**Kick-off: small two-finger angular air gripper**

Our dealers supply builders of pick-and-place robots who handle light parts on indoor assembly lines. They need a small angular air gripper that works with the brackets, fittings and switches already on their shelves.

**What it must do**
- Swing both jaws together, from -10 to +30 degrees between them.
- Hold a 0.1 kg part by friction at 0.5 MPa, gripped from outside, 12 mm ahead of the front face. Allow a safety factor of four at a friction coefficient of 0.2.
- Run at 180 cycles a minute.
- Work on filtered air at 0.15 to 0.7 MPa and survive 1.05 MPa proof pressure. The customer has a 5/2 valve with a throttle on each exhaust.

**Limits, without fingertips, fittings or switches**
- 60 mm long over the jaws; body 32 mm wide and 18 mm thick; 40 mm across the open jaws.
- 60 g.

**What it must fit**
- Fingertips: two M3 screws per jaw, 6 mm apart, the outer one 3 mm from the jaw's end. Their saddles suit a jaw 7 mm wide.
- Side bracket: two M3 screws, 10 mm apart across the thickness, 15.5 mm from the rear face.
- Rear bracket: two M3 screws at opposite corners of a centred 22 x 10 mm rectangle.
- Air fittings: M3 x 0.5.
- Cylinder switches: 4 mm round, up to 5 mm high. They must sense both end positions and not stand proud.

Dealers must be able to change the jaws and open the cylinder for cleaning with hand tools. Each gripper carries a rating label.

We plan 3,000 a year at a factory cost of 30 euros. We have a general machine shop with assembly benches, and regular suppliers for castings, mouldings, extrusions, sheet metal, heat treatment, coatings, printing and standard parts.

# The design

**What the grip asks of the jaws**

A 0.1 kg part weighs 0.98 N. With a factor of four and two contacts at a friction coefficient of 0.2, each jaw must press with 4 x 0.98 / 0.4 = 9.8 N. I put the pivots 6 mm behind the front face, so the grip point is 18 mm from them. Each jaw then needs 9.8 x 18 = 177 N mm at 0.5 MPa, after friction.

The worst steady load comes from a blockage. If one jaw is held while the gripper opens at 0.7 MPa, that jaw takes the whole piston push.

**Choosing the bore within 18 mm of thickness**

The closing stroke pulls on the rod side, so the rod costs area. A 10 mm bore with a 4 mm rod gives 33 N at 0.5 MPa. Even with the pivots moved out to suit a 32 mm body, a 12 mm arm gives 33 / 2 x 12 = 198 N mm, which leaves a tenth for all friction. A 16 mm bore leaves 1 mm of wall at the thickness limit and no depth for a cap retainer.

A 12 mm bore with a 5 mm rod gives 93.5 mm² x 0.5 = 46.7 N. With pivots 20 mm apart the arm is 10 mm and the torque 234 N mm per jaw. The body is 38.4 x 28 x 16 mm.

Each jaw swings 15 degrees out and 5 degrees in, so the stroke is 10 x (tan 15 + tan 5) = 3.55 mm. Play in bushes, rollers and forks can take off 0.09 mm at each 10 mm arm, about a degree between the jaws, so a 3.6 mm stroke would leave -9.3 to +29.2 degrees. With 3.8 mm the angle is reached, but only 0.03 mm is left for the length tolerances. I make it 4 mm, which leaves 0.12 mm at each end. The jaws still keep 0.2 mm to the floor of their slot.

**One piston, two swinging jaws**

Two links from the rod to the jaws would work. With 2.5 mm pins their eyes need 5 to 6 mm between centres, which uses most of the spare length and adds two links and two pins. A fork on each jaw, straddling a common cross pin, needs neither.

A bare pin would slide on the fork flanks. I put a 3.96 mm roller on each end of the pin, so the flank sees rolling and a larger contact radius. With one jaw blocked, the fork takes 79 / cos 16 = 82 N. Contact pressure is then about 0.418 x √(82 x 206,000 / (2.1 x 1.98)) = 840 MPa. That rules out aluminium jaws, light as they would be. The jaws are C45 with hardened, ground forks, and the rollers are hardened bearing steel.

**One jaw for both sides**

Both forks meet on the centre line, so they must pass each other. Each arm is thinned to a blade 2.37 mm thick along one side, and the rod ends in a 2 mm tongue between the blades. With 0.1 mm of play on each side, the stack fills the jaw's 6.93 mm. One jaw turned over makes the other, so 6,000 identical pieces a year share one set of fixtures. This serves the cost aim.

The cheeks of the slot keep the rollers on their pin. Blackening protects the steel only while it is oiled.

**Pivots**

Each jaw turns on a hardened 2.5 mm pin in a pressed bronze bush. A blocked jaw loads its pivot with about 95 N, from 82 N at the fork and 47 N at the fingertip. Over 2.54 x 6.4 mm of bush that is 5.8 MPa on average. Needle bearings would cost more and leave little jaw around them.

Two M2.5 set screws hold each pin, one in each cheek, and lie below the surface.

**A cylinder cut straight into the body**

A steel body is out: 11 cm³ of steel weighs 86 g. A separate aluminium liner would add a fitted tube and more sealing. I bore the cylinder directly into 6061-T6 and anodise it.

The switch grooves are 4.2 mm round behind a 3.4 mm mouth, and 5.3 mm deep. Milling that undercut in every body is slow. An extruded section brings both grooves with it, and 3,000 bodies use only some 120 m a year. Die casting would need a costlier tool and risks pores in a wall that holds air.

All bores on the cylinder's axis open to the rear and are cut in one clamping, which keeps rod guide and cylinder in line. The diameter grows from 12 to 12.8 and 14 mm, with 20 degree ramps, so the piston seal passes the rear air duct freely and the cap ring stops short of it.

**Piston, stops and end cap**

A brass piston carries a profiled nitrile packing and a ring magnet. A brass cap covers the magnet's front, and a locknut clamps the stack to the stainless rod. The clamp force goes through the piston's step and not through the magnet.

Opening ends on a rubber washer against the plate that retains the rod seal. Closing ends with the piston on the rear cap's nose, metal to metal. The cap's length therefore helps set the closed angle.

At proof pressure the cap pushes with 1.05 x 129 = 135 N. A 14 mm internal clip takes this at about 11 MPa on its groove. The body wall over that groove is only 0.7 mm. Behind the groove there is 0.9 mm of metal, where a 38 mm body would leave 0.5 mm.

The rod runs in the anodised body without a bush. A blocked jaw pushes it sideways with 79 x tan 16 = 23 N. Levered about the piston, that becomes 44 N on a guide 4.5 mm long, or 2.0 MPa.

**Ports, switches and brackets on narrow sides**

The wall over the bore on the broad faces is 2 mm, too thin for a fitting's thread. Both ports therefore go in one narrow side, above and below the switch groove, and the side bracket takes the other. The front duct is 1.2 mm. The rear duct is 0.8 mm and restrains the closing stroke. The only cables are the customer's switch leads, which run along the grooves.

**Assembly and service**

1. Fit the rod seal and press in its plate from the rear.
2. Press the cross pin into the rod, add the rollers and pass the rod in from the front.
3. From the rear, add washer, magnet cap, piston and locknut, then the end cap and clip.
4. Slide in the bushed jaws, push in the pivot pins and lock the set screws.
5. Test for leaks and apply the label.

For service, four set screws free the jaws. Clip pliers open the cylinder, and a stub on the cap lets ordinary pliers draw it out.

**Check against the brief**

- Jaw angle: -10 to +30 degrees is met at nominal lengths, not yet with tolerances. It is -12.6 to +32.3 degrees with the play centred and -11.5 to +31.4 with the play taken up. The drawings must keep the lengths from the pivots to each stop within 0.12 mm together, rubber washer included.
- Grip: to be tested. Without friction the factor is 5.3. With an estimated 4.5 N of seal drag and 5 percent lost in rollers and pivots it is 4.5. A loss of a quarter would bring it just under four.
- 180 cycles a minute: to be tested. The mean piston speed is 24 mm/s, which asks only 5.4 m/s of air in the 0.8 mm duct.
- Air from 0.15 to 0.7 MPa: to be tested at the low end, where the closing pull is 14 N, and perhaps only 0.15 x 63 = 9 N at the start, while the 8 mm washer still seals against its plate. Proof pressure: to be tested; the calculated stresses are low, with 1.05 x 6.4 / 1.6 = 4.2 MPa in the cylinder's thinnest wall under pressure. The seals are rated for 1.0 MPa, so their makers must confirm 1.05.
- Size: met. Length 53.5 of 60 mm, body width 28 of 32 mm, open jaws 36.4 of 40 mm, thickness 16.1 of 18 mm with label.
- Mass: met, 58 g against 60 g: body 30 g, jaws 14 g, all else 14 g.
- Fingertips, brackets and fittings: met. The jaw is 6.93 mm wide, with M3 holes 3 and 9 mm from its end. The side holes are 10 mm apart and 38.4 - 22.9 = 15.5 mm from the rear, the rear holes 22 x 10 mm apart, and the ports M3 x 0.5.
- Rating label: met once printed; the model has the label without its print. It is to carry our name and the batch number, "Angular gripper 12 mm", "Filtered air 0.15-0.7 MPa" and "Read the instructions", in four lines 1.5 mm high.
- Switches: they fit flush, 5 mm high in a 5.3 mm groove. Clean switching over 4 mm of travel is to be tested.
- Hand-tool service: to be tried for jaws and cylinder, as set screws and locknut are held by thread locker. If a 1.3 mm key can't free the set screws, they need a weaker grade. The rod seal sits behind a pressed plate and is a workshop job.
- Cost: not costed. Prices and working times must be added up against the 30 euros before release. The shared jaw, extruded grooves, integral cylinder and unbushed rod guide serve it.

These weak spots stay open:
- The closing stop has no bumper. An unthrottled close with 5 g fingertips may put about 420 MPa in a fork tine, an estimate still to be tested, so the exhaust throttles must be set. The tine's fatigue strength must also be worked out; if it falls short, the rear cap needs a rubber bumper.
- The jaw slot is open to dust, and the rod has no wiper. We must ask the dealers how dusty their customers' lines are, and add a wiper if they call for it.

The grip is lost when the air fails. That I don't accept, as a moving robot could throw the part at someone. The closing line needs a pilot-operated check valve with a manual vent, which the customer doesn't have, so the gripper's instructions must call for it; how long it holds the part, and whether it opens at 0.15 MPa and keeps up with 180 cycles a minute, must be tested.

The model that follows lacks the check valve, as none is chosen yet. Until one is chosen and tested, holding the part without air is missed, and that holds up the release.

design.py (build123d, millimetres) builds the pieces and their assembly, and ends with product, the parts list, where each made piece names the folder of its shop programs. Its other words: bodies: what moves as one, the first standing still; joins: how the copies of a body hold; joints: a tree, each at 0 in the pose drawn; flexible: thin and springy; stops: copies that meet at the end of a range; loops: pins that close a linkage; order: each copy with the way it comes from, and how far; show: about six seconds of the product at work; stands: false if it is held, hung or bolted down; mounted: what a wall, door or bench holds; along: threaded on before the wire is fixed; part_of: the larger machine; yearly: how many are made in a year; spec: the ratings, loads, sizes and flows of such a product; drives: what moves each axis; tools: tool points with their payload.

FILE: design.py
"""Two-finger angular air gripper, 12 mm bore, double acting, -10 to +30 degrees between the jaws."""
from math import atan, cos, degrees, radians, sin, tan

from build123d import *


# Body: x runs from the front face to the rear, about the axis of the bore
BODY_L, BODY_W, BODY_T, BODY_EDGE_R = 38.4, 28, 16, 0.3
GROOVE_D, GROOVE_MOUTH, GROOVE_Y, GROOVE_LIP_R = 4.2, 3.4, 10.8, 0.2  # C-slot for 4 mm round cylinder switches up to 5 high
SLOT_W, SLOT_DEPTH = 7, 10.2
FORK_ROOM_L, FORK_ROOM_DEPTH = 15.5, 11  # the slot is deeper where the forks swing back
PIVOT_X, PIVOT_Y, PIVOT_D, PIVOT_L = 6, 10, 2.5, 15.8
ANODISE, PIN_SLIP = 0.02, 0.01  # the most that anodising closes a hole, and the pin's least play after it
SET_D, SET_PITCH, SET_L, SET_DEPTH, SET_Z = 2.5, 0.45, 2.5, 3.8, 5.75
M3, M3_PITCH, M3_DEPTH, M3_DRILL_DEPTH = 3, 0.5, 5, 6.5
DRILL_POINT, MOUTH_BREAK, EDGE_BREAK, LEAD_IN = 140, 0.1, 0.2, 0.3
HOLE_Z, MOUNT_X = 5, 22.9
SIDE_MOUNTS = [(MOUNT_X, HOLE_Z), (MOUNT_X, -HOLE_Z)]  # x, z
SET_HOLES = [(PIVOT_X, SET_Z), (PIVOT_X, -SET_Z)]  # x, z
REAR_MOUNT_Y = 11
REAR_MOUNTS = [(-REAR_MOUNT_Y, HOLE_Z), (REAR_MOUNT_Y, -HOLE_Z)]  # y, z
CLOSE_PORT, OPEN_PORT = (20, -HOLE_Z), (32.1, HOLE_Z)  # x, z of the M3 x 0.5 ports in the far side
DUCTS = {CLOSE_PORT: (1.2, 12), OPEN_PORT: (0.8, 10.6)}  # diameter, depth; the finer one throttles the exhaust of the closing stroke

# Cylinder, from the front to the rear
ROD_D, ROD_PLAY = 5, 0.03
SEAL_D, SEAL_L, SEAL_ROOM, LIP_GRIP = 8, 2, 2.2, 0.15  # rod lip seal 5 x 8 x 2
PLATE_D, PLATE_BORE, PLATE_T, PLATE_PRESS = 11, 5.2, 1.5, 0.04
BORE_D, BORE_FLOOR, BORE_PLAY, STROKE = 12, 19.5, 0.06, 4
CAP_BORE_D, CAP_MOUTH_D, RAMP_ANGLE = 12.8, 13.5, 20  # the opening duct ends in this wider bore, which the piston seal passes freely
SEAT_D, CLIP_D, CLIP_T, CLIP_GROOVE_W = 14, 14.6, 1, 1.1  # DIN 472 14 x 1 and its groove

# Piston stack
CUSHION_D, CUSHION_BORE, CUSHION_T = 8, 4.8, 1
MAGNET_CAP_D, MAGNET_CAP_T = 11.5, 1
MAGNET_D, MAGNET_BORE, MAGNET_T = 11, 7, 2
PISTON_L, STEP_D, STEP_L = 6, 6.8, 2.2
PISTON_GROOVE_D, PISTON_GROOVE_W, PISTON_GROOVE_AT = 8, 1.6, 3
PACKING_W, PACKING_GRIP = 1.4, 0.15  # profiled pneumatic piston packing 12 x 8 x 1.4
ROD_RING, RECESS_D, RECESS_L = (3.5, 1), 5.1, 1.3
NUT_AF, NUT_T = 5.5, 2.4

# Rear cap
NOSE_D, NOSE_L, NOTCH_W = 9.5, 1, 2
CAP_L, FLANGE_D, FLANGE_T, POCKET_D, POCKET_DEPTH = 5, 13.9, 0.8, 7, 3.5
CAP_RING, CAP_GROOVE_D, CAP_GROOVE_W, CAP_GROOVE_AT = (11, 1), 11.2, 1.3, 1.8
STUB_D, STUB_L = 3, 1.7  # pliers draw the cap out by it

# Piston rod, measured from the cross pin
TONGUE_T, TONGUE_FRONT, TONGUE_ROOT, TONGUE_PLAY = 2, 2.8, 4.5, 0.1
ROD_SHOULDER, SPIGOT_D, SPIGOT_L, RELIEF_D, RELIEF_L, THREAD_L = 17.4, 3.5, 5.5, 2.3, 1, 3.5
CROSS_PIN_D, CROSS_PIN_L, CROSS_PIN_PRESS = 2.5, 6, 0.02
ROLLER_L, ROLLER_BORE, ROLLER_PLAY = 2.3, 2.6, 0.04

# Jaw, about its pivot: the finger points to -x, the forked arm to +y
JAW_L, JAW_W, JAW_PLAY, TIP_R = 21, 5, 0.07, 0.3
TIP_HOLE_EDGE, TIP_HOLE_PITCH = 3, 6
ARM_W, ARM_TIP_W, ARM_TAPER_AT, ARM_L, HUB_L = 7, 6, 9.5, 11.7, 5
HEEL_START, HEEL_L, HEEL_ANGLE, HEEL_R = 3, 5.9, 15, 1.2  # the heel lies square in the slot when the jaw is open
NECK_R, THROAT_R = 2.5, 2.2
FORK_W, FORK_ROOT, FORK_RELIEF_D, BLADE_LEAD = 4, 9.3, 4.1, 0.5
EYE_D, BUSH_L, BUSH_PRESS, PIN_PLAY = 4, 6.8, 0.016, 0.04  # bronze bush and eye are ground for a press fit that the thin walls bear

# Rating label, modelled without its print
LABEL_L, LABEL_W, LABEL_T, LABEL_R, LABEL_X = 32, 11, 0.1, 0.5, 20.5

# Sizes that follow from those above
AXIS_Z = BODY_T / 2
JAW_T = SLOT_W - JAW_PLAY
ROLLER_D = FORK_W - ROLLER_PLAY
BLADE_Z = TONGUE_T / 2 + TONGUE_PLAY
ROLLER_Z = BLADE_Z + ROLLER_L / 2
PIVOT_HOLE_D = PIVOT_D + PIN_SLIP + ANODISE
TRACK_D = ROD_D - ROD_PLAY - ANODISE
LAND_D = BORE_D - BORE_PLAY
CAP_LAND_D = CAP_BORE_D - BORE_PLAY
PLATE_X = BORE_FLOOR - PLATE_T
SEAL_X = PLATE_X - SEAL_ROOM
MAGNET_CAP_X = BORE_FLOOR + CUSHION_T
PISTON_X = MAGNET_CAP_X + MAGNET_CAP_T
NUT_X = PISTON_X + PISTON_L
CAP_X = NUT_X + STROKE
CLIP_X = CAP_X + CAP_L
CLIP_GROOVE_X = CLIP_X + CLIP_T - CLIP_GROOVE_W  # the air holds cap and clip against the groove's rear wall
SEAT_X = CLIP_GROOVE_X - FLANGE_T
RAMPS = [(BORE_D, CAP_BORE_D, CAP_X), (CAP_BORE_D, CAP_MOUTH_D, SEAT_X)]  # bore, mouth, x of the mouth
REAR_LEADS = [(SEAT_D, BODY_L, LEAD_IN), (PLATE_D, BORE_FLOOR, EDGE_BREAK), (SEAL_D, PLATE_X, LEAD_IN)]  # bore, x of its mouth, chamfer
CROSS_PIN_X = MAGNET_CAP_X - ROD_SHOULDER
SPIGOT_END = ROD_SHOULDER + SPIGOT_L
ROD_END = SPIGOT_END + RELIEF_L + THREAD_L
SET_TOP_Y = PIVOT_Y + PIVOT_D / 2 + SET_L
TIP_HOLES = [TIP_HOLE_EDGE - JAW_L, TIP_HOLE_EDGE + TIP_HOLE_PITCH - JAW_L]
OPEN_ANGLE = degrees(atan((PIVOT_X - CROSS_PIN_X) / PIVOT_Y))
SWING = OPEN_ANGLE + degrees(atan((CROSS_PIN_X + STROKE - PIVOT_X) / PIVOT_Y))

ON_BASE = (Align.CENTER, Align.CENTER, Align.MIN)
FROM_X = (Align.MIN, Align.CENTER, Align.CENTER)


def drill_point(d):
    """Length of the cone at the tip of a drill."""
    return d / 2 / tan(radians(DRILL_POINT / 2))


def drilling(d, depth):
    """What a drill takes out below z = 0."""
    with BuildPart() as hole:
        with BuildSketch(Plane.XZ):
            Polygon((0, 0), (0, -depth - drill_point(d)), (d / 2, -depth), (d / 2, 0), align=None)
        revolve(axis=Axis.Z)
    return hole.part


def countersink(d):
    """What is taken off the mouth of a tapped hole, below z = 0."""
    with BuildPart() as sink:
        Cone(d / 2, d / 2 + MOUTH_BREAK, MOUTH_BREAK, align=(Align.CENTER, Align.CENTER, Align.MAX))
    return sink.part


def ramp_length(bore, mouth):
    """Length of the cone that leads a seal into its bore."""
    return (mouth - bore) / 2 / tan(radians(RAMP_ANGLE))


def rims(builder, d, *places, axis=Axis.Z):
    """The round edges of diameter d at these places along the axis."""
    return [edge for edge in builder.edges().filter_by(GeomType.CIRCLE)
            if abs(2 * edge.radius - d) < 1e-4 and any((edge.arc_center - axis.direction * at).length < 1e-4 for at in places)]


def on_side(side, x, z):
    """A place on the near (-1) or far (1) narrow side of the body, looking outward."""
    return Location((x, side * BODY_W / 2, z), (-90 * side, 0, 0))


def on_axis(x):
    """A place on the axis of the bore, looking rearward."""
    return Location((x, 0, AXIS_Z), (0, 90, 0))


def body_section():
    """The extruded section, with a switch groove in each narrow side."""
    with BuildSketch() as section:
        RectangleRounded(BODY_W, BODY_T, BODY_EDGE_R)
        with PolarLocations(GROOVE_Y, 2):
            Circle(GROOVE_D / 2, mode=Mode.SUBTRACT)
            Rectangle(GROOVE_D, GROOVE_MOUTH, align=(Align.MIN, Align.CENTER), mode=Mode.SUBTRACT)
        fillet(section.vertices().filter_by(lambda v: abs(abs(v.Y) - GROOVE_MOUTH / 2) < 1e-4), GROOVE_LIP_R)
    return section.sketch


def make_body():
    section = Plane.YZ * body_section()
    tap_drill, ducts = drilling(M3 - M3_PITCH, M3_DRILL_DEPTH), [drilling(*duct) for duct in DUCTS.values()]
    set_sink, m3_sink = countersink(SET_D), countersink(M3)
    ports = [on_side(1, *port) for port in DUCTS]
    side_mounts = [on_side(-1, *hole) for hole in SIDE_MOUNTS]
    rear_mounts = [Location((BODY_L, y, z), (0, 90, 0)) for y, z in REAR_MOUNTS]
    with BuildPart() as body:
        # A length of the extrusion, its end edges broken
        Box(BODY_L, BODY_W, BODY_T, align=FROM_X)
        chamfer(body.faces().filter_by(Axis.X).edges(), EDGE_BREAK)
        extrude(section, BODY_L, mode=Mode.INTERSECT)
        # Rod guide, seal recess, plate seat, cylinder, cap bore and clip seat, all open to the rear
        for d, start in ((ROD_D, 0), (SEAL_D, SEAL_X), (PLATE_D, PLATE_X), (BORE_D, BORE_FLOOR), (CAP_BORE_D, CAP_X), (SEAT_D, SEAT_X)):
            with BuildSketch(Plane.YZ.offset(start)):
                Circle(d / 2)
            extrude(amount=BODY_L - start, mode=Mode.SUBTRACT)
        # Ramps for the piston seal and the cap's O-ring
        for bore, mouth, x in RAMPS:
            with Locations(Plane.YZ.offset(x - ramp_length(bore, mouth))):
                Cone(bore / 2, mouth / 2, ramp_length(bore, mouth), align=ON_BASE, mode=Mode.SUBTRACT)
        # Clip groove
        with BuildSketch(Plane.YZ.offset(CLIP_GROOVE_X)):
            Circle(CLIP_D / 2)
        extrude(amount=CLIP_GROOVE_W, mode=Mode.SUBTRACT)
        # Jaw slot with a lead-in at its front, and room for the forks
        with BuildSketch(Plane.XZ):
            Rectangle(SLOT_DEPTH, SLOT_W, align=(Align.MIN, Align.CENTER))
            RegularPolygon(SLOT_W / 2 + LEAD_IN, 4)
        extrude(amount=BODY_W / 2, both=True, mode=Mode.SUBTRACT)
        with BuildSketch(Plane.YZ):
            SlotOverall(FORK_ROOM_L, SLOT_W)
        extrude(amount=FORK_ROOM_DEPTH, mode=Mode.SUBTRACT)
        # Lead-ins for the clip, the seal plate, the rod seal and the rod
        for d, mouth, size in (*REAR_LEADS, (ROD_D, FORK_ROOM_DEPTH, LEAD_IN)):
            chamfer(rims(body, d, mouth, axis=Axis.X), size)
        # Pivot holes through both cheeks, and two set screw holes in each cheek
        with Locations((PIVOT_X, PIVOT_Y, BODY_T / 2), (PIVOT_X, -PIVOT_Y, BODY_T / 2)):
            CounterSinkHole(PIVOT_HOLE_D / 2, PIVOT_HOLE_D / 2 + MOUTH_BREAK, counter_sink_angle=90)
        with Locations(*[on_side(side, *hole) for side in (-1, 1) for hole in SET_HOLES]):
            Hole(SET_D / 2, SET_DEPTH)
            add(set_sink, mode=Mode.SUBTRACT)
        # M3 mounting holes and ports
        with Locations(*side_mounts, *rear_mounts, *ports):
            Hole(M3 / 2, M3_DEPTH)
            add(tap_drill, mode=Mode.SUBTRACT)
            add(m3_sink, mode=Mode.SUBTRACT)
        for port, duct in zip(ports, ducts):
            add(port * duct, mode=Mode.SUBTRACT)
    return body.part


def jaw_outline():
    """The L of finger and arm, before the fork is cut."""
    side, arm, tine = JAW_W / 2, ARM_W / 2, ARM_TIP_W / 2
    tips, neck, throat = [(-JAW_L, side), (-JAW_L, -side)], (-HEEL_START, -side), (-arm, side)
    slope = radians(HEEL_ANGLE)
    heel = (HEEL_L * cos(slope) - HEEL_START, -side - HEEL_L * sin(slope))
    back = (arm, heel[1] + (arm - heel[0]) / tan(slope))
    with BuildSketch() as outline:
        Polygon(*tips, neck, heel, back, (arm, ARM_TAPER_AT), (tine, ARM_L), (-tine, ARM_L), (-arm, ARM_TAPER_AT), throat, align=None)
        for corner, radius in ((neck, NECK_R), (heel, HEEL_R), (throat, THROAT_R), (tips[0], TIP_R), (tips[1], TIP_R)):
            fillet(outline.vertices().sort_by_distance((*corner, 0))[0], radius)
    return outline.sketch


def make_jaw():
    outline = jaw_outline()
    with BuildPart() as jaw:
        extrude(outline, JAW_T / 2, both=True)
        chamfer(jaw.faces().filter_by(Axis.Z).edges(), LEAD_IN)
        # The arm is a blade along one side, so that the rod's tongue lies between the two jaws' blades
        with Locations((0, HUB_L, -BLADE_Z)):
            Box(2 * ARM_W, ARM_L, JAW_T, align=(Align.CENTER, Align.MIN, Align.MIN), mode=Mode.SUBTRACT)
        chamfer(jaw.edges().filter_by(Axis.X).group_by(Axis.Y)[-1].sort_by(Axis.Z)[-1], BLADE_LEAD)
        # Fork for the roller, with a lead-in; its ground flanks run out into a relief
        with BuildSketch():
            SlotCenterPoint((0, ARM_L), (0, FORK_ROOT), FORK_W)
            with Locations((0, FORK_ROOT)):
                Circle(FORK_RELIEF_D / 2)
            with Locations((0, ARM_L)):
                RegularPolygon(FORK_W / 2 + LEAD_IN, 4)
        extrude(amount=-JAW_T, mode=Mode.SUBTRACT)
        # Eye for the bush
        Hole(EYE_D / 2)
        chamfer(rims(jaw, EYE_D, -JAW_T / 2, JAW_T / 2), LEAD_IN)
        # M3 holes for the fingertip
        with Locations(*[Location((x, -JAW_W / 2, 0), (90, 0, 0)) for x in TIP_HOLES]):
            CounterSinkHole(M3 / 2, M3 / 2 + MOUTH_BREAK, counter_sink_angle=90)
    return jaw.part


def make_pivot_bush():
    with BuildPart() as bush:
        Cylinder((EYE_D + BUSH_PRESS) / 2, BUSH_L)
        Hole((PIVOT_D + PIN_PLAY) / 2)
        chamfer(bush.edges().filter_by(GeomType.CIRCLE), EDGE_BREAK)
    return bush.part


def make_piston_rod():
    steps = ((TRACK_D, ROD_SHOULDER), (SPIGOT_D - ROD_PLAY, SPIGOT_END), (M3, ROD_END))
    with BuildPart() as rod:
        with BuildSketch():
            with Locations((-TONGUE_FRONT, 0)):
                for d, end in steps:
                    Rectangle(TONGUE_FRONT + end, d / 2, align=Align.MIN)
            with Locations((SPIGOT_END, RELIEF_D / 2)):
                Rectangle(RELIEF_L, M3, align=Align.MIN, mode=Mode.SUBTRACT)
        revolve(axis=Axis.X)
        for d, end in ((TRACK_D, -TONGUE_FRONT), *steps):
            chamfer(rims(rod, d, end, axis=Axis.X), LEAD_IN)
        # Two flats leave the tongue, which seats the cross pin
        with Locations(*[(-TONGUE_FRONT, 0, side * (TONGUE_T + ROD_D) / 2) for side in (-1, 1)]):
            Box(TONGUE_FRONT + TONGUE_ROOT, ROD_D, ROD_D, align=FROM_X, mode=Mode.SUBTRACT)
        with Locations((0, 0, TONGUE_T / 2)):
            CounterSinkHole((CROSS_PIN_D - CROSS_PIN_PRESS) / 2, CROSS_PIN_D / 2 + EDGE_BREAK, counter_sink_angle=90)
    return rod.part


def make_roller():
    with BuildPart() as roller:
        Cylinder(ROLLER_D / 2, ROLLER_L)
        Hole(ROLLER_BORE / 2)  # too fine to grind, so reamed with play to spare before hardening
        chamfer(rims(roller, ROLLER_D, -ROLLER_L / 2, ROLLER_L / 2), MOUTH_BREAK)
    return roller.part


def make_piston():
    with BuildPart() as piston:
        with BuildSketch(Plane.XZ):
            Rectangle(LAND_D / 2, PISTON_L, align=Align.MIN)
            # Step for the magnet, groove for the seal, recess for the rod's O-ring
            with Locations((STEP_D / 2, 0)):
                Rectangle(BORE_D, STEP_L, align=Align.MIN, mode=Mode.SUBTRACT)
            with Locations((PISTON_GROOVE_D / 2, PISTON_GROOVE_AT)):
                Rectangle(BORE_D, PISTON_GROOVE_W, align=Align.MIN, mode=Mode.SUBTRACT)
            Rectangle(RECESS_D / 2, RECESS_L, align=Align.MIN, mode=Mode.SUBTRACT)
        revolve(axis=Axis.Z)
        Hole(SPIGOT_D / 2)
        chamfer(rims(piston, LAND_D, STEP_L, PISTON_L) + rims(piston, STEP_D, 0) + rims(piston, RECESS_D, 0), EDGE_BREAK)
    return piston.part


def make_magnet_cap():
    with BuildPart() as cap:
        Cylinder(MAGNET_CAP_D / 2, MAGNET_CAP_T, align=ON_BASE)
        Hole(SPIGOT_D / 2)
        chamfer(rims(cap, MAGNET_CAP_D, 0), LEAD_IN)
        chamfer(rims(cap, SPIGOT_D, 0), EDGE_BREAK)
    return cap.part


def make_seal_plate():
    with BuildPart() as plate:
        Cylinder((PLATE_D + PLATE_PRESS) / 2, PLATE_T, align=ON_BASE)
        Hole(PLATE_BORE / 2)
        chamfer(rims(plate, PLATE_D + PLATE_PRESS, 0) + rims(plate, PLATE_BORE, 0), EDGE_BREAK)
    return plate.part


def make_rear_cap():
    with BuildPart() as cap:
        with BuildSketch(Plane.XZ):
            for d, start in ((NOSE_D, 0), (CAP_LAND_D, NOSE_L), (FLANGE_D, CAP_L - FLANGE_T)):
                with Locations((0, start)):
                    Rectangle(d / 2, CAP_L - start, align=Align.MIN)
            Rectangle(STUB_D / 2, CAP_L + STUB_L, align=Align.MIN)
            # O-ring groove, and a pocket for the locknut
            with Locations((CAP_GROOVE_D / 2, CAP_GROOVE_AT)):
                Rectangle(BORE_D, CAP_GROOVE_W, align=Align.MIN, mode=Mode.SUBTRACT)
            Rectangle(POCKET_D / 2, POCKET_DEPTH, align=Align.MIN, mode=Mode.SUBTRACT)
        revolve(axis=Axis.Z)
        chamfer(rims(cap, CAP_LAND_D, NOSE_L) + rims(cap, STUB_D, CAP_L + STUB_L), EDGE_BREAK)
        # The nose stops the piston; its notch lets the air under it
        Box(BORE_D, NOTCH_W, NOSE_L, align=ON_BASE, mode=Mode.SUBTRACT)
    return cap.part


def make_label():
    with BuildPart() as label:
        with BuildSketch():
            RectangleRounded(LABEL_L, LABEL_W, LABEL_R)
        extrude(amount=LABEL_T)
    return label.part


# Bought parts


def make_ring(d, bore, thickness):
    with BuildPart() as ring:
        Cylinder(d / 2, thickness, align=ON_BASE)
        Hole(bore / 2)
    return ring.part


def make_o_ring(bore, cord):
    with BuildPart() as ring:
        Torus((bore + cord) / 2, cord / 2)
    return ring.part


def make_rod_seal():
    """U-ring as moulded: its lips stand LIP_GRIP into rod and recess, and open toward +z."""
    inner, outer, middle = ROD_D / 2, SEAL_D / 2, (ROD_D + SEAL_D) / 4
    heel_gap, lip_w, lip_edge, web = 0.05, 0.45, 1.7, 0.9
    with BuildPart() as seal:
        with BuildSketch(Plane.XZ):
            Polygon((inner + heel_gap, 0), (outer - heel_gap, 0), (outer + LIP_GRIP, lip_edge), (outer - heel_gap, SEAL_L),
                    (outer - lip_w, SEAL_L), (middle, web), (inner + lip_w, SEAL_L), (inner + heel_gap, SEAL_L),
                    (inner - LIP_GRIP, lip_edge), align=None)
        revolve(axis=Axis.Z)
    return seal.part


def make_piston_seal():
    """Packing as moulded: a foot in the groove, a slim waist, and a round crown that stands PACKING_GRIP into the bore."""
    foot, waist, crown = 0.8, 0.6, 0.5
    crown_at = BORE_D / 2 + PACKING_GRIP - crown
    with BuildPart() as seal:
        with BuildSketch(Plane.XZ):
            with Locations((PISTON_GROOVE_D / 2, 0)):
                RectangleRounded(foot, PACKING_W, EDGE_BREAK, align=(Align.MIN, Align.CENTER))
                Rectangle(crown_at - PISTON_GROOVE_D / 2, waist, align=(Align.MIN, Align.CENTER))
            with Locations((crown_at, 0)):
                Ellipse(crown, PACKING_W / 2)
        revolve(axis=Axis.Z)
    return seal.part


def make_pin(d, length):
    with BuildPart() as pin:
        Cylinder(d / 2, length, align=ON_BASE)
        chamfer(rims(pin, d, 0, length), d / 10)
    return pin.part


def make_set_screw():
    socket_af, socket_depth, point = 1.3, 1, 0.3
    with BuildPart() as screw:
        Cylinder(SET_D / 2, SET_L, align=(Align.CENTER, Align.CENTER, Align.MAX))
        chamfer(rims(screw, SET_D, -SET_L), point)
        with BuildSketch():
            RegularPolygon(socket_af / 2, 6, major_radius=False)
        extrude(amount=-socket_depth, mode=Mode.SUBTRACT)
    return screw.part


def make_locknut():
    corners, corner_break = 6.4, 0.4
    with BuildPart() as nut:
        Cylinder(corners / 2, NUT_T, align=ON_BASE)
        chamfer(rims(nut, corners, 0, NUT_T), corner_break)
        with BuildSketch():
            RegularPolygon(NUT_AF / 2, 6, major_radius=False)
        extrude(amount=NUT_T, mode=Mode.INTERSECT)
        Hole(M3 / 2)
    return nut.part


def make_clip():
    """Internal circlip as it sits in its groove."""
    bore, offset, gap, lug_d, eye_d, lug_x, lug_y = 11.4, 0.3, 4.6, 3.1, 1.7, 4.5, 2.5
    with BuildPart() as clip:
        with BuildSketch():
            Circle(CLIP_D / 2)
            with Locations((offset, 0)):
                Circle(bore / 2, mode=Mode.SUBTRACT)
            Rectangle(CLIP_D, gap, align=(Align.MIN, Align.CENTER), mode=Mode.SUBTRACT)
            with Locations((lug_x, lug_y), (lug_x, -lug_y)):
                Circle(lug_d / 2)
                Circle(eye_d / 2, mode=Mode.SUBTRACT)
        extrude(amount=CLIP_T)
    return clip.part


NEAR_JAW = Location((PIVOT_X, -PIVOT_Y, AXIS_Z), (0, 0, OPEN_ANGLE))
FAR_JAW = Location((PIVOT_X, PIVOT_Y, AXIS_Z), (180, 0, OPEN_ANGLE))

if __name__ == "__main__":
    jaw, bush, roller = make_jaw(), make_pivot_bush(), make_roller()
    pivot_pin, set_screw = make_pin(PIVOT_D, PIVOT_L), make_set_screw()
    set_places = [Location((x, side * SET_TOP_Y, AXIS_Z + z), (-90 * side, 0, 0)) for side in (-1, 1) for x, z in SET_HOLES]
    assembly = Compound(children=[
        Location((0, 0, AXIS_Z)) * make_body(),  # Body-1
        NEAR_JAW * jaw,  # Jaw-1
        FAR_JAW * jaw,  # Jaw-2
        *[place * Location((0, 0, (JAW_T - BUSH_L) / 2)) * bush for place in (NEAR_JAW, FAR_JAW)],  # Pivot bush
        *[Location((PIVOT_X, side * PIVOT_Y, AXIS_Z - PIVOT_L / 2)) * pivot_pin for side in (-1, 1)],  # Pivot pin
        *[place * set_screw for place in set_places],  # Set screw
        Location((CROSS_PIN_X, 0, AXIS_Z)) * make_piston_rod(),  # Piston rod-1
        Location((CROSS_PIN_X, 0, AXIS_Z - CROSS_PIN_L / 2)) * make_pin(CROSS_PIN_D, CROSS_PIN_L),  # Cross pin-1
        *[Location((CROSS_PIN_X, 0, AXIS_Z + side * ROLLER_Z)) * roller for side in (-1, 1)],  # Roller
        on_axis(SEAL_X) * make_rod_seal(),  # Rod seal-1
        on_axis(PLATE_X) * make_seal_plate(),  # Seal plate-1
        on_axis(BORE_FLOOR) * make_ring(CUSHION_D, CUSHION_BORE, CUSHION_T),  # Cushion washer-1
        on_axis(MAGNET_CAP_X) * make_magnet_cap(),  # Magnet cap-1
        on_axis(PISTON_X + STEP_L - MAGNET_T) * make_ring(MAGNET_D, MAGNET_BORE, MAGNET_T),  # Ring magnet-1
        on_axis(PISTON_X) * make_piston(),  # Piston-1
        on_axis(PISTON_X + RECESS_L / 2) * make_o_ring(*ROD_RING),  # Rod O-ring-1
        on_axis(PISTON_X + PISTON_GROOVE_AT + PISTON_GROOVE_W / 2) * make_piston_seal(),  # Piston seal-1
        on_axis(NUT_X) * make_locknut(),  # Locknut-1
        on_axis(CAP_X) * make_rear_cap(),  # Rear cap-1
        on_axis(CAP_X + CAP_GROOVE_AT + CAP_GROOVE_W / 2) * make_o_ring(*CAP_RING),  # Cap O-ring-1
        on_axis(CLIP_X) * make_clip(),  # Circlip-1
        Location((LABEL_X, 0, BODY_T)) * make_label(),  # Label-1
    ])

FRONT, REAR, UP, DOWN = [-1, 0, 0], [1, 0, 0], [0, 0, 1], [0, 0, -1]
PULL, PEAK_PULL = 46.7, 65  # N
CROSS_PIN_AT = [CROSS_PIN_X, 0, AXIS_Z]
NEAR_FORK, FAR_FORK = NEAR_JAW.y_axis.direction, FAR_JAW.y_axis.direction
NEAR_GRIP, FAR_GRIP = ((place * Location((TIP_HOLES[0], JAW_W / 2, 0))).position for place in (NEAR_JAW, FAR_JAW))

product = {
    "name": "Angular air gripper, 12 mm bore",
    "yearly": 3000,
    "pieces": {
        "Body": {"folder": "body", "material": "aluminium 6061-T6", "finish": "#e4e4e0 matt anodised aluminium"},
        "Jaw": {"folder": "jaw", "material": "steel C45", "finish": "blackened steel"},
        "Pivot bush": {"folder": "pivot_bush", "material": "phosphor bronze", "finish": "bronze"},
        "Piston rod": {"folder": "piston_rod", "material": "stainless steel 303", "finish": "stainless steel"},
        "Roller": {"folder": "roller", "material": "bearing steel 100Cr6", "finish": "steel"},
        "Piston": {"folder": "piston", "material": "brass C360", "finish": "brass"},
        "Magnet cap": {"folder": "magnet_cap", "material": "brass C360", "finish": "brass"},
        "Seal plate": {"folder": "seal_plate", "material": "brass C360", "finish": "brass"},
        "Rear cap": {"folder": "rear_cap", "material": "aluminium 6061-T6", "finish": "anodised aluminium"},
        "Label": {"folder": "label", "material": "PET", "finish": "white plastic"},
        "Pivot pin": {"bought": "hardened pin, needle roller DIN 5402-3 2.5 x 15.8", "material": "bearing steel 100Cr6", "finish": "steel", "grams": 0.6},
        "Cross pin": {"bought": "hardened dowel pin ISO 8734 2.5 m6 x 6", "material": "bearing steel 100Cr6", "finish": "steel", "grams": 0.23},
        "Set screw": {"bought": "ISO4026 M2.5x2.5", "finish": "blackened steel"},
        "Locknut": {"bought": "ISO4032 M3"},
        "Piston seal": {"bought": "pneumatic piston seal, profiled double-acting packing 12 x 8 x 1.4, NBR, 10 bar", "material": "rubber NBR", "finish": "black rubber", "grams": 0.09},
        "Rod O-ring": {"bought": "ORING 3.5x1", "material": "rubber NBR"},
        "Cap O-ring": {"bought": "ORING 11x1", "material": "rubber NBR"},
        "Rod seal": {"bought": "pneumatic rod lip seal (U-ring) 5 x 8 x 2, NBR, 10 bar", "material": "rubber NBR", "finish": "black rubber", "grams": 0.07},
        "Cushion washer": {"bought": "rubber washer 4.8 x 8 x 1, NBR 90 Shore A", "material": "rubber NBR", "finish": "black rubber", "grams": 0.04},
        "Ring magnet": {"bought": "NdFeB ring magnet 11 x 7 x 2, magnetised axially", "finish": "nickel", "grams": 0.85},
        "Circlip": {"bought": "DIN 472 internal circlip 14 x 1", "material": "spring steel", "finish": "blackened steel", "grams": 0.5, "flexible": True},
    },
    "bodies": {
        "body": ["Body-1"],
        "piston": ["Piston-1", "Piston rod-1", "Cross pin-1", "Cushion washer-1", "Magnet cap-1",
                   "Ring magnet-1", "Rod O-ring-1", "Piston seal-1", "Locknut-1"],
        "near roller": ["Roller-1"],
        "far roller": ["Roller-2"],
        "near jaw": ["Jaw-1", "Pivot bush-1"],
        "far jaw": ["Jaw-2", "Pivot bush-2"],
    },
    "joins": [
        ["Seal plate-1", "Body-1", "press"],
        ["Cross pin-1", "Piston rod-1", "press"],
        ["Cushion washer-1", "Piston rod-1", "press"],  # stretched onto the rod
        ["Pivot bush-1", "Jaw-1", "press"],
        ["Pivot bush-2", "Jaw-2", "press"],
        ["Circlip-1", "Body-1", "snap"],  # closed with pliers and let go in its groove
        ["Ring magnet-1", "Piston-1", "glue"],
        # Thread locker
        ["Locknut-1", "Piston rod-1", "glue"],
        *[[f"Set screw-{n}", "Body-1", "glue"] for n in range(1, 5)],
        ["Label-1", "Body-1", "glue"],
    ],
    "joints": [
        {"name": "piston", "type": "slide", "on": "body", "moves": "piston", "at": [PISTON_X, 0, AXIS_Z], "axis": REAR, "range": [0, STROKE]},
        {"name": "near jaw", "type": "hinge", "on": "body", "moves": "near jaw", "at": NEAR_JAW.position, "axis": DOWN, "range": [0, SWING]},
        {"name": "far jaw", "type": "hinge", "on": "body", "moves": "far jaw", "at": FAR_JAW.position, "axis": UP, "range": [0, SWING]},
        *[{"name": name, "type": "hinge", "on": "piston", "moves": name, "at": [CROSS_PIN_X, 0, AXIS_Z + z], "axis": UP}
          for name, z in (("near roller", -ROLLER_Z), ("far roller", ROLLER_Z))],
    ],
    "loops": [
        {"between": ["near jaw", "near roller"], "type": "slot", "at": CROSS_PIN_AT, "axis": UP, "along": NEAR_FORK},
        {"between": ["far jaw", "far roller"], "type": "slot", "at": CROSS_PIN_AT, "axis": UP, "along": FAR_FORK},
    ],
    "stops": [
        {"joint": "piston", "at": 0, "between": ["Cushion washer-1", "Seal plate-1"]},
        {"joint": "piston", "at": STROKE, "between": ["Piston-1", "Rear cap-1"]},
    ],
    # Air only, 0.15 to 0.7 MPa from the host's 5/2 valve and exhaust throttles: no supply rail, board or cable. Closing pull at 0.5 and 0.7 MPa; 180 cycles a minute.
    "drives": [{"joint": "piston", "by": ["Body-1", "Piston-1"], "rated": PULL, "peak": PEAK_PULL, "speed": 24}],
    "tools": [{"on": "Jaw-1", "at": NEAR_GRIP, "payload_kg": 0.1}],
    # Bore, rod guide, seals, rollers, forks and bushes get lithium soap grease for air cylinders as they go in
    "order": [
        {"put": ["Body-1"]},
        {"put": ["Rod seal-1"], "from": REAR, "travel": 30},
        {"put": ["Seal plate-1"], "from": REAR, "travel": 30},
        {"group": "rod", "steps": [
            {"put": ["Piston rod-1"]},
            {"put": ["Cross pin-1"], "from": UP, "travel": 10},  # pressed until it bottoms in the anvil's 2 mm deep pocket
            {"put": ["Roller-1"], "from": DOWN, "travel": 5},  # with the pin lying level; in the slot the cheeks keep the rollers on
            {"put": ["Roller-2"], "from": UP, "travel": 5},
        ]},
        {"put": ["@rod"], "from": FRONT, "travel": 40},
        {"put": ["Cushion washer-1"], "from": REAR, "travel": 25},
        {"put": ["Magnet cap-1"], "from": REAR, "travel": 25},
        {"group": "piston", "steps": [
            {"put": ["Piston-1"]},
            {"put": ["Piston seal-1"], "from": REAR, "travel": 10},
            {"put": ["Ring magnet-1"], "from": FRONT, "travel": 10},
            {"put": ["Rod O-ring-1"], "from": FRONT, "travel": 10},
        ]},
        {"put": ["@piston"], "from": REAR, "travel": 25},
        {"put": ["Locknut-1"], "from": REAR, "travel": 20},  # 0.2 N m, against a spanner on the tongue
        {"group": "cap", "steps": [
            {"put": ["Rear cap-1"]},
            {"put": ["Cap O-ring-1"], "from": FRONT, "travel": 10},
        ]},
        {"put": ["@cap"], "from": REAR, "travel": 15},
        {"put": ["Circlip-1"], "from": REAR, "travel": 10},
        # A flat ram stops on the jaw's side and leaves the bush flush
        {"group": "near lever", "steps": [{"put": ["Jaw-1"]}, {"put": ["Pivot bush-1"], "from": UP, "travel": 10}]},
        {"group": "far lever", "steps": [{"put": ["Jaw-2"]}, {"put": ["Pivot bush-2"], "from": DOWN, "travel": 10}]},
        {"put": ["@near lever"], "path": [NEAR_FORK * -1.5, [0, -3, 0], [-15, 0, 0]]},
        {"put": ["@far lever"], "path": [FAR_FORK * -1.5, [0, 3, 0], [-15, 0, 0]]},
        {"put": ["Pivot pin-1", "Pivot pin-2"], "from": UP, "travel": 20},
        {"put": ["Set screw-1", "Set screw-2"], "from": [0, -1, 0], "travel": 10},
        {"put": ["Set screw-3", "Set screw-4"], "from": [0, 1, 0], "travel": 10},
        {"put": ["Label-1"], "from": UP, "travel": 10},
    ],
    "show": [
        {"move": {"piston": STROKE}, "seconds": 1.5},
        {"move": {"piston": 0}, "seconds": 1.5},
        {"move": {"piston": STROKE}, "seconds": 0.75},
        {"move": {"piston": 0}, "seconds": 0.75},
        {"move": {"piston": STROKE}, "seconds": 0.75},
        {"move": {"piston": 0}, "seconds": 0.75},
    ],
    "stands": False,
    "mounted": ["Body-1"],
    "part_of": "pick-and-place robot",
    "spec": {
        "size": [53, None, BODY_T],
        "grams": 58,
        "mates": [["Body-1", "M3"], ["Jaw-1", "M3"]],
        # Each jaw has half the piston's pull
        "work": [{"drive": "piston", "by": "fluid", "out": out, "travel": 20, "newtons": 200, "rated": PULL / 2} for out in ("near jaw", "far jaw")],
        "loads": [
            {"in": "Body-1", "bar": 10.5},
            {"on": "Jaw-1", "newtons": 18, "way": -NEAR_FORK, "at": NEAR_GRIP},
            {"on": "Jaw-2", "newtons": 18, "way": -FAR_FORK, "at": FAR_GRIP},
        ],
        "flows": [{"of": "air", "bar": 7, "in": [x, BODY_W / 2 - 1, AXIS_Z + z], "out": [x, 2, AXIS_Z + z], "bore": bore}
                  for (x, z), bore in ((CLOSE_PORT, 1), (OPEN_PORT, DUCTS[OPEN_PORT][0]))],
    },
}
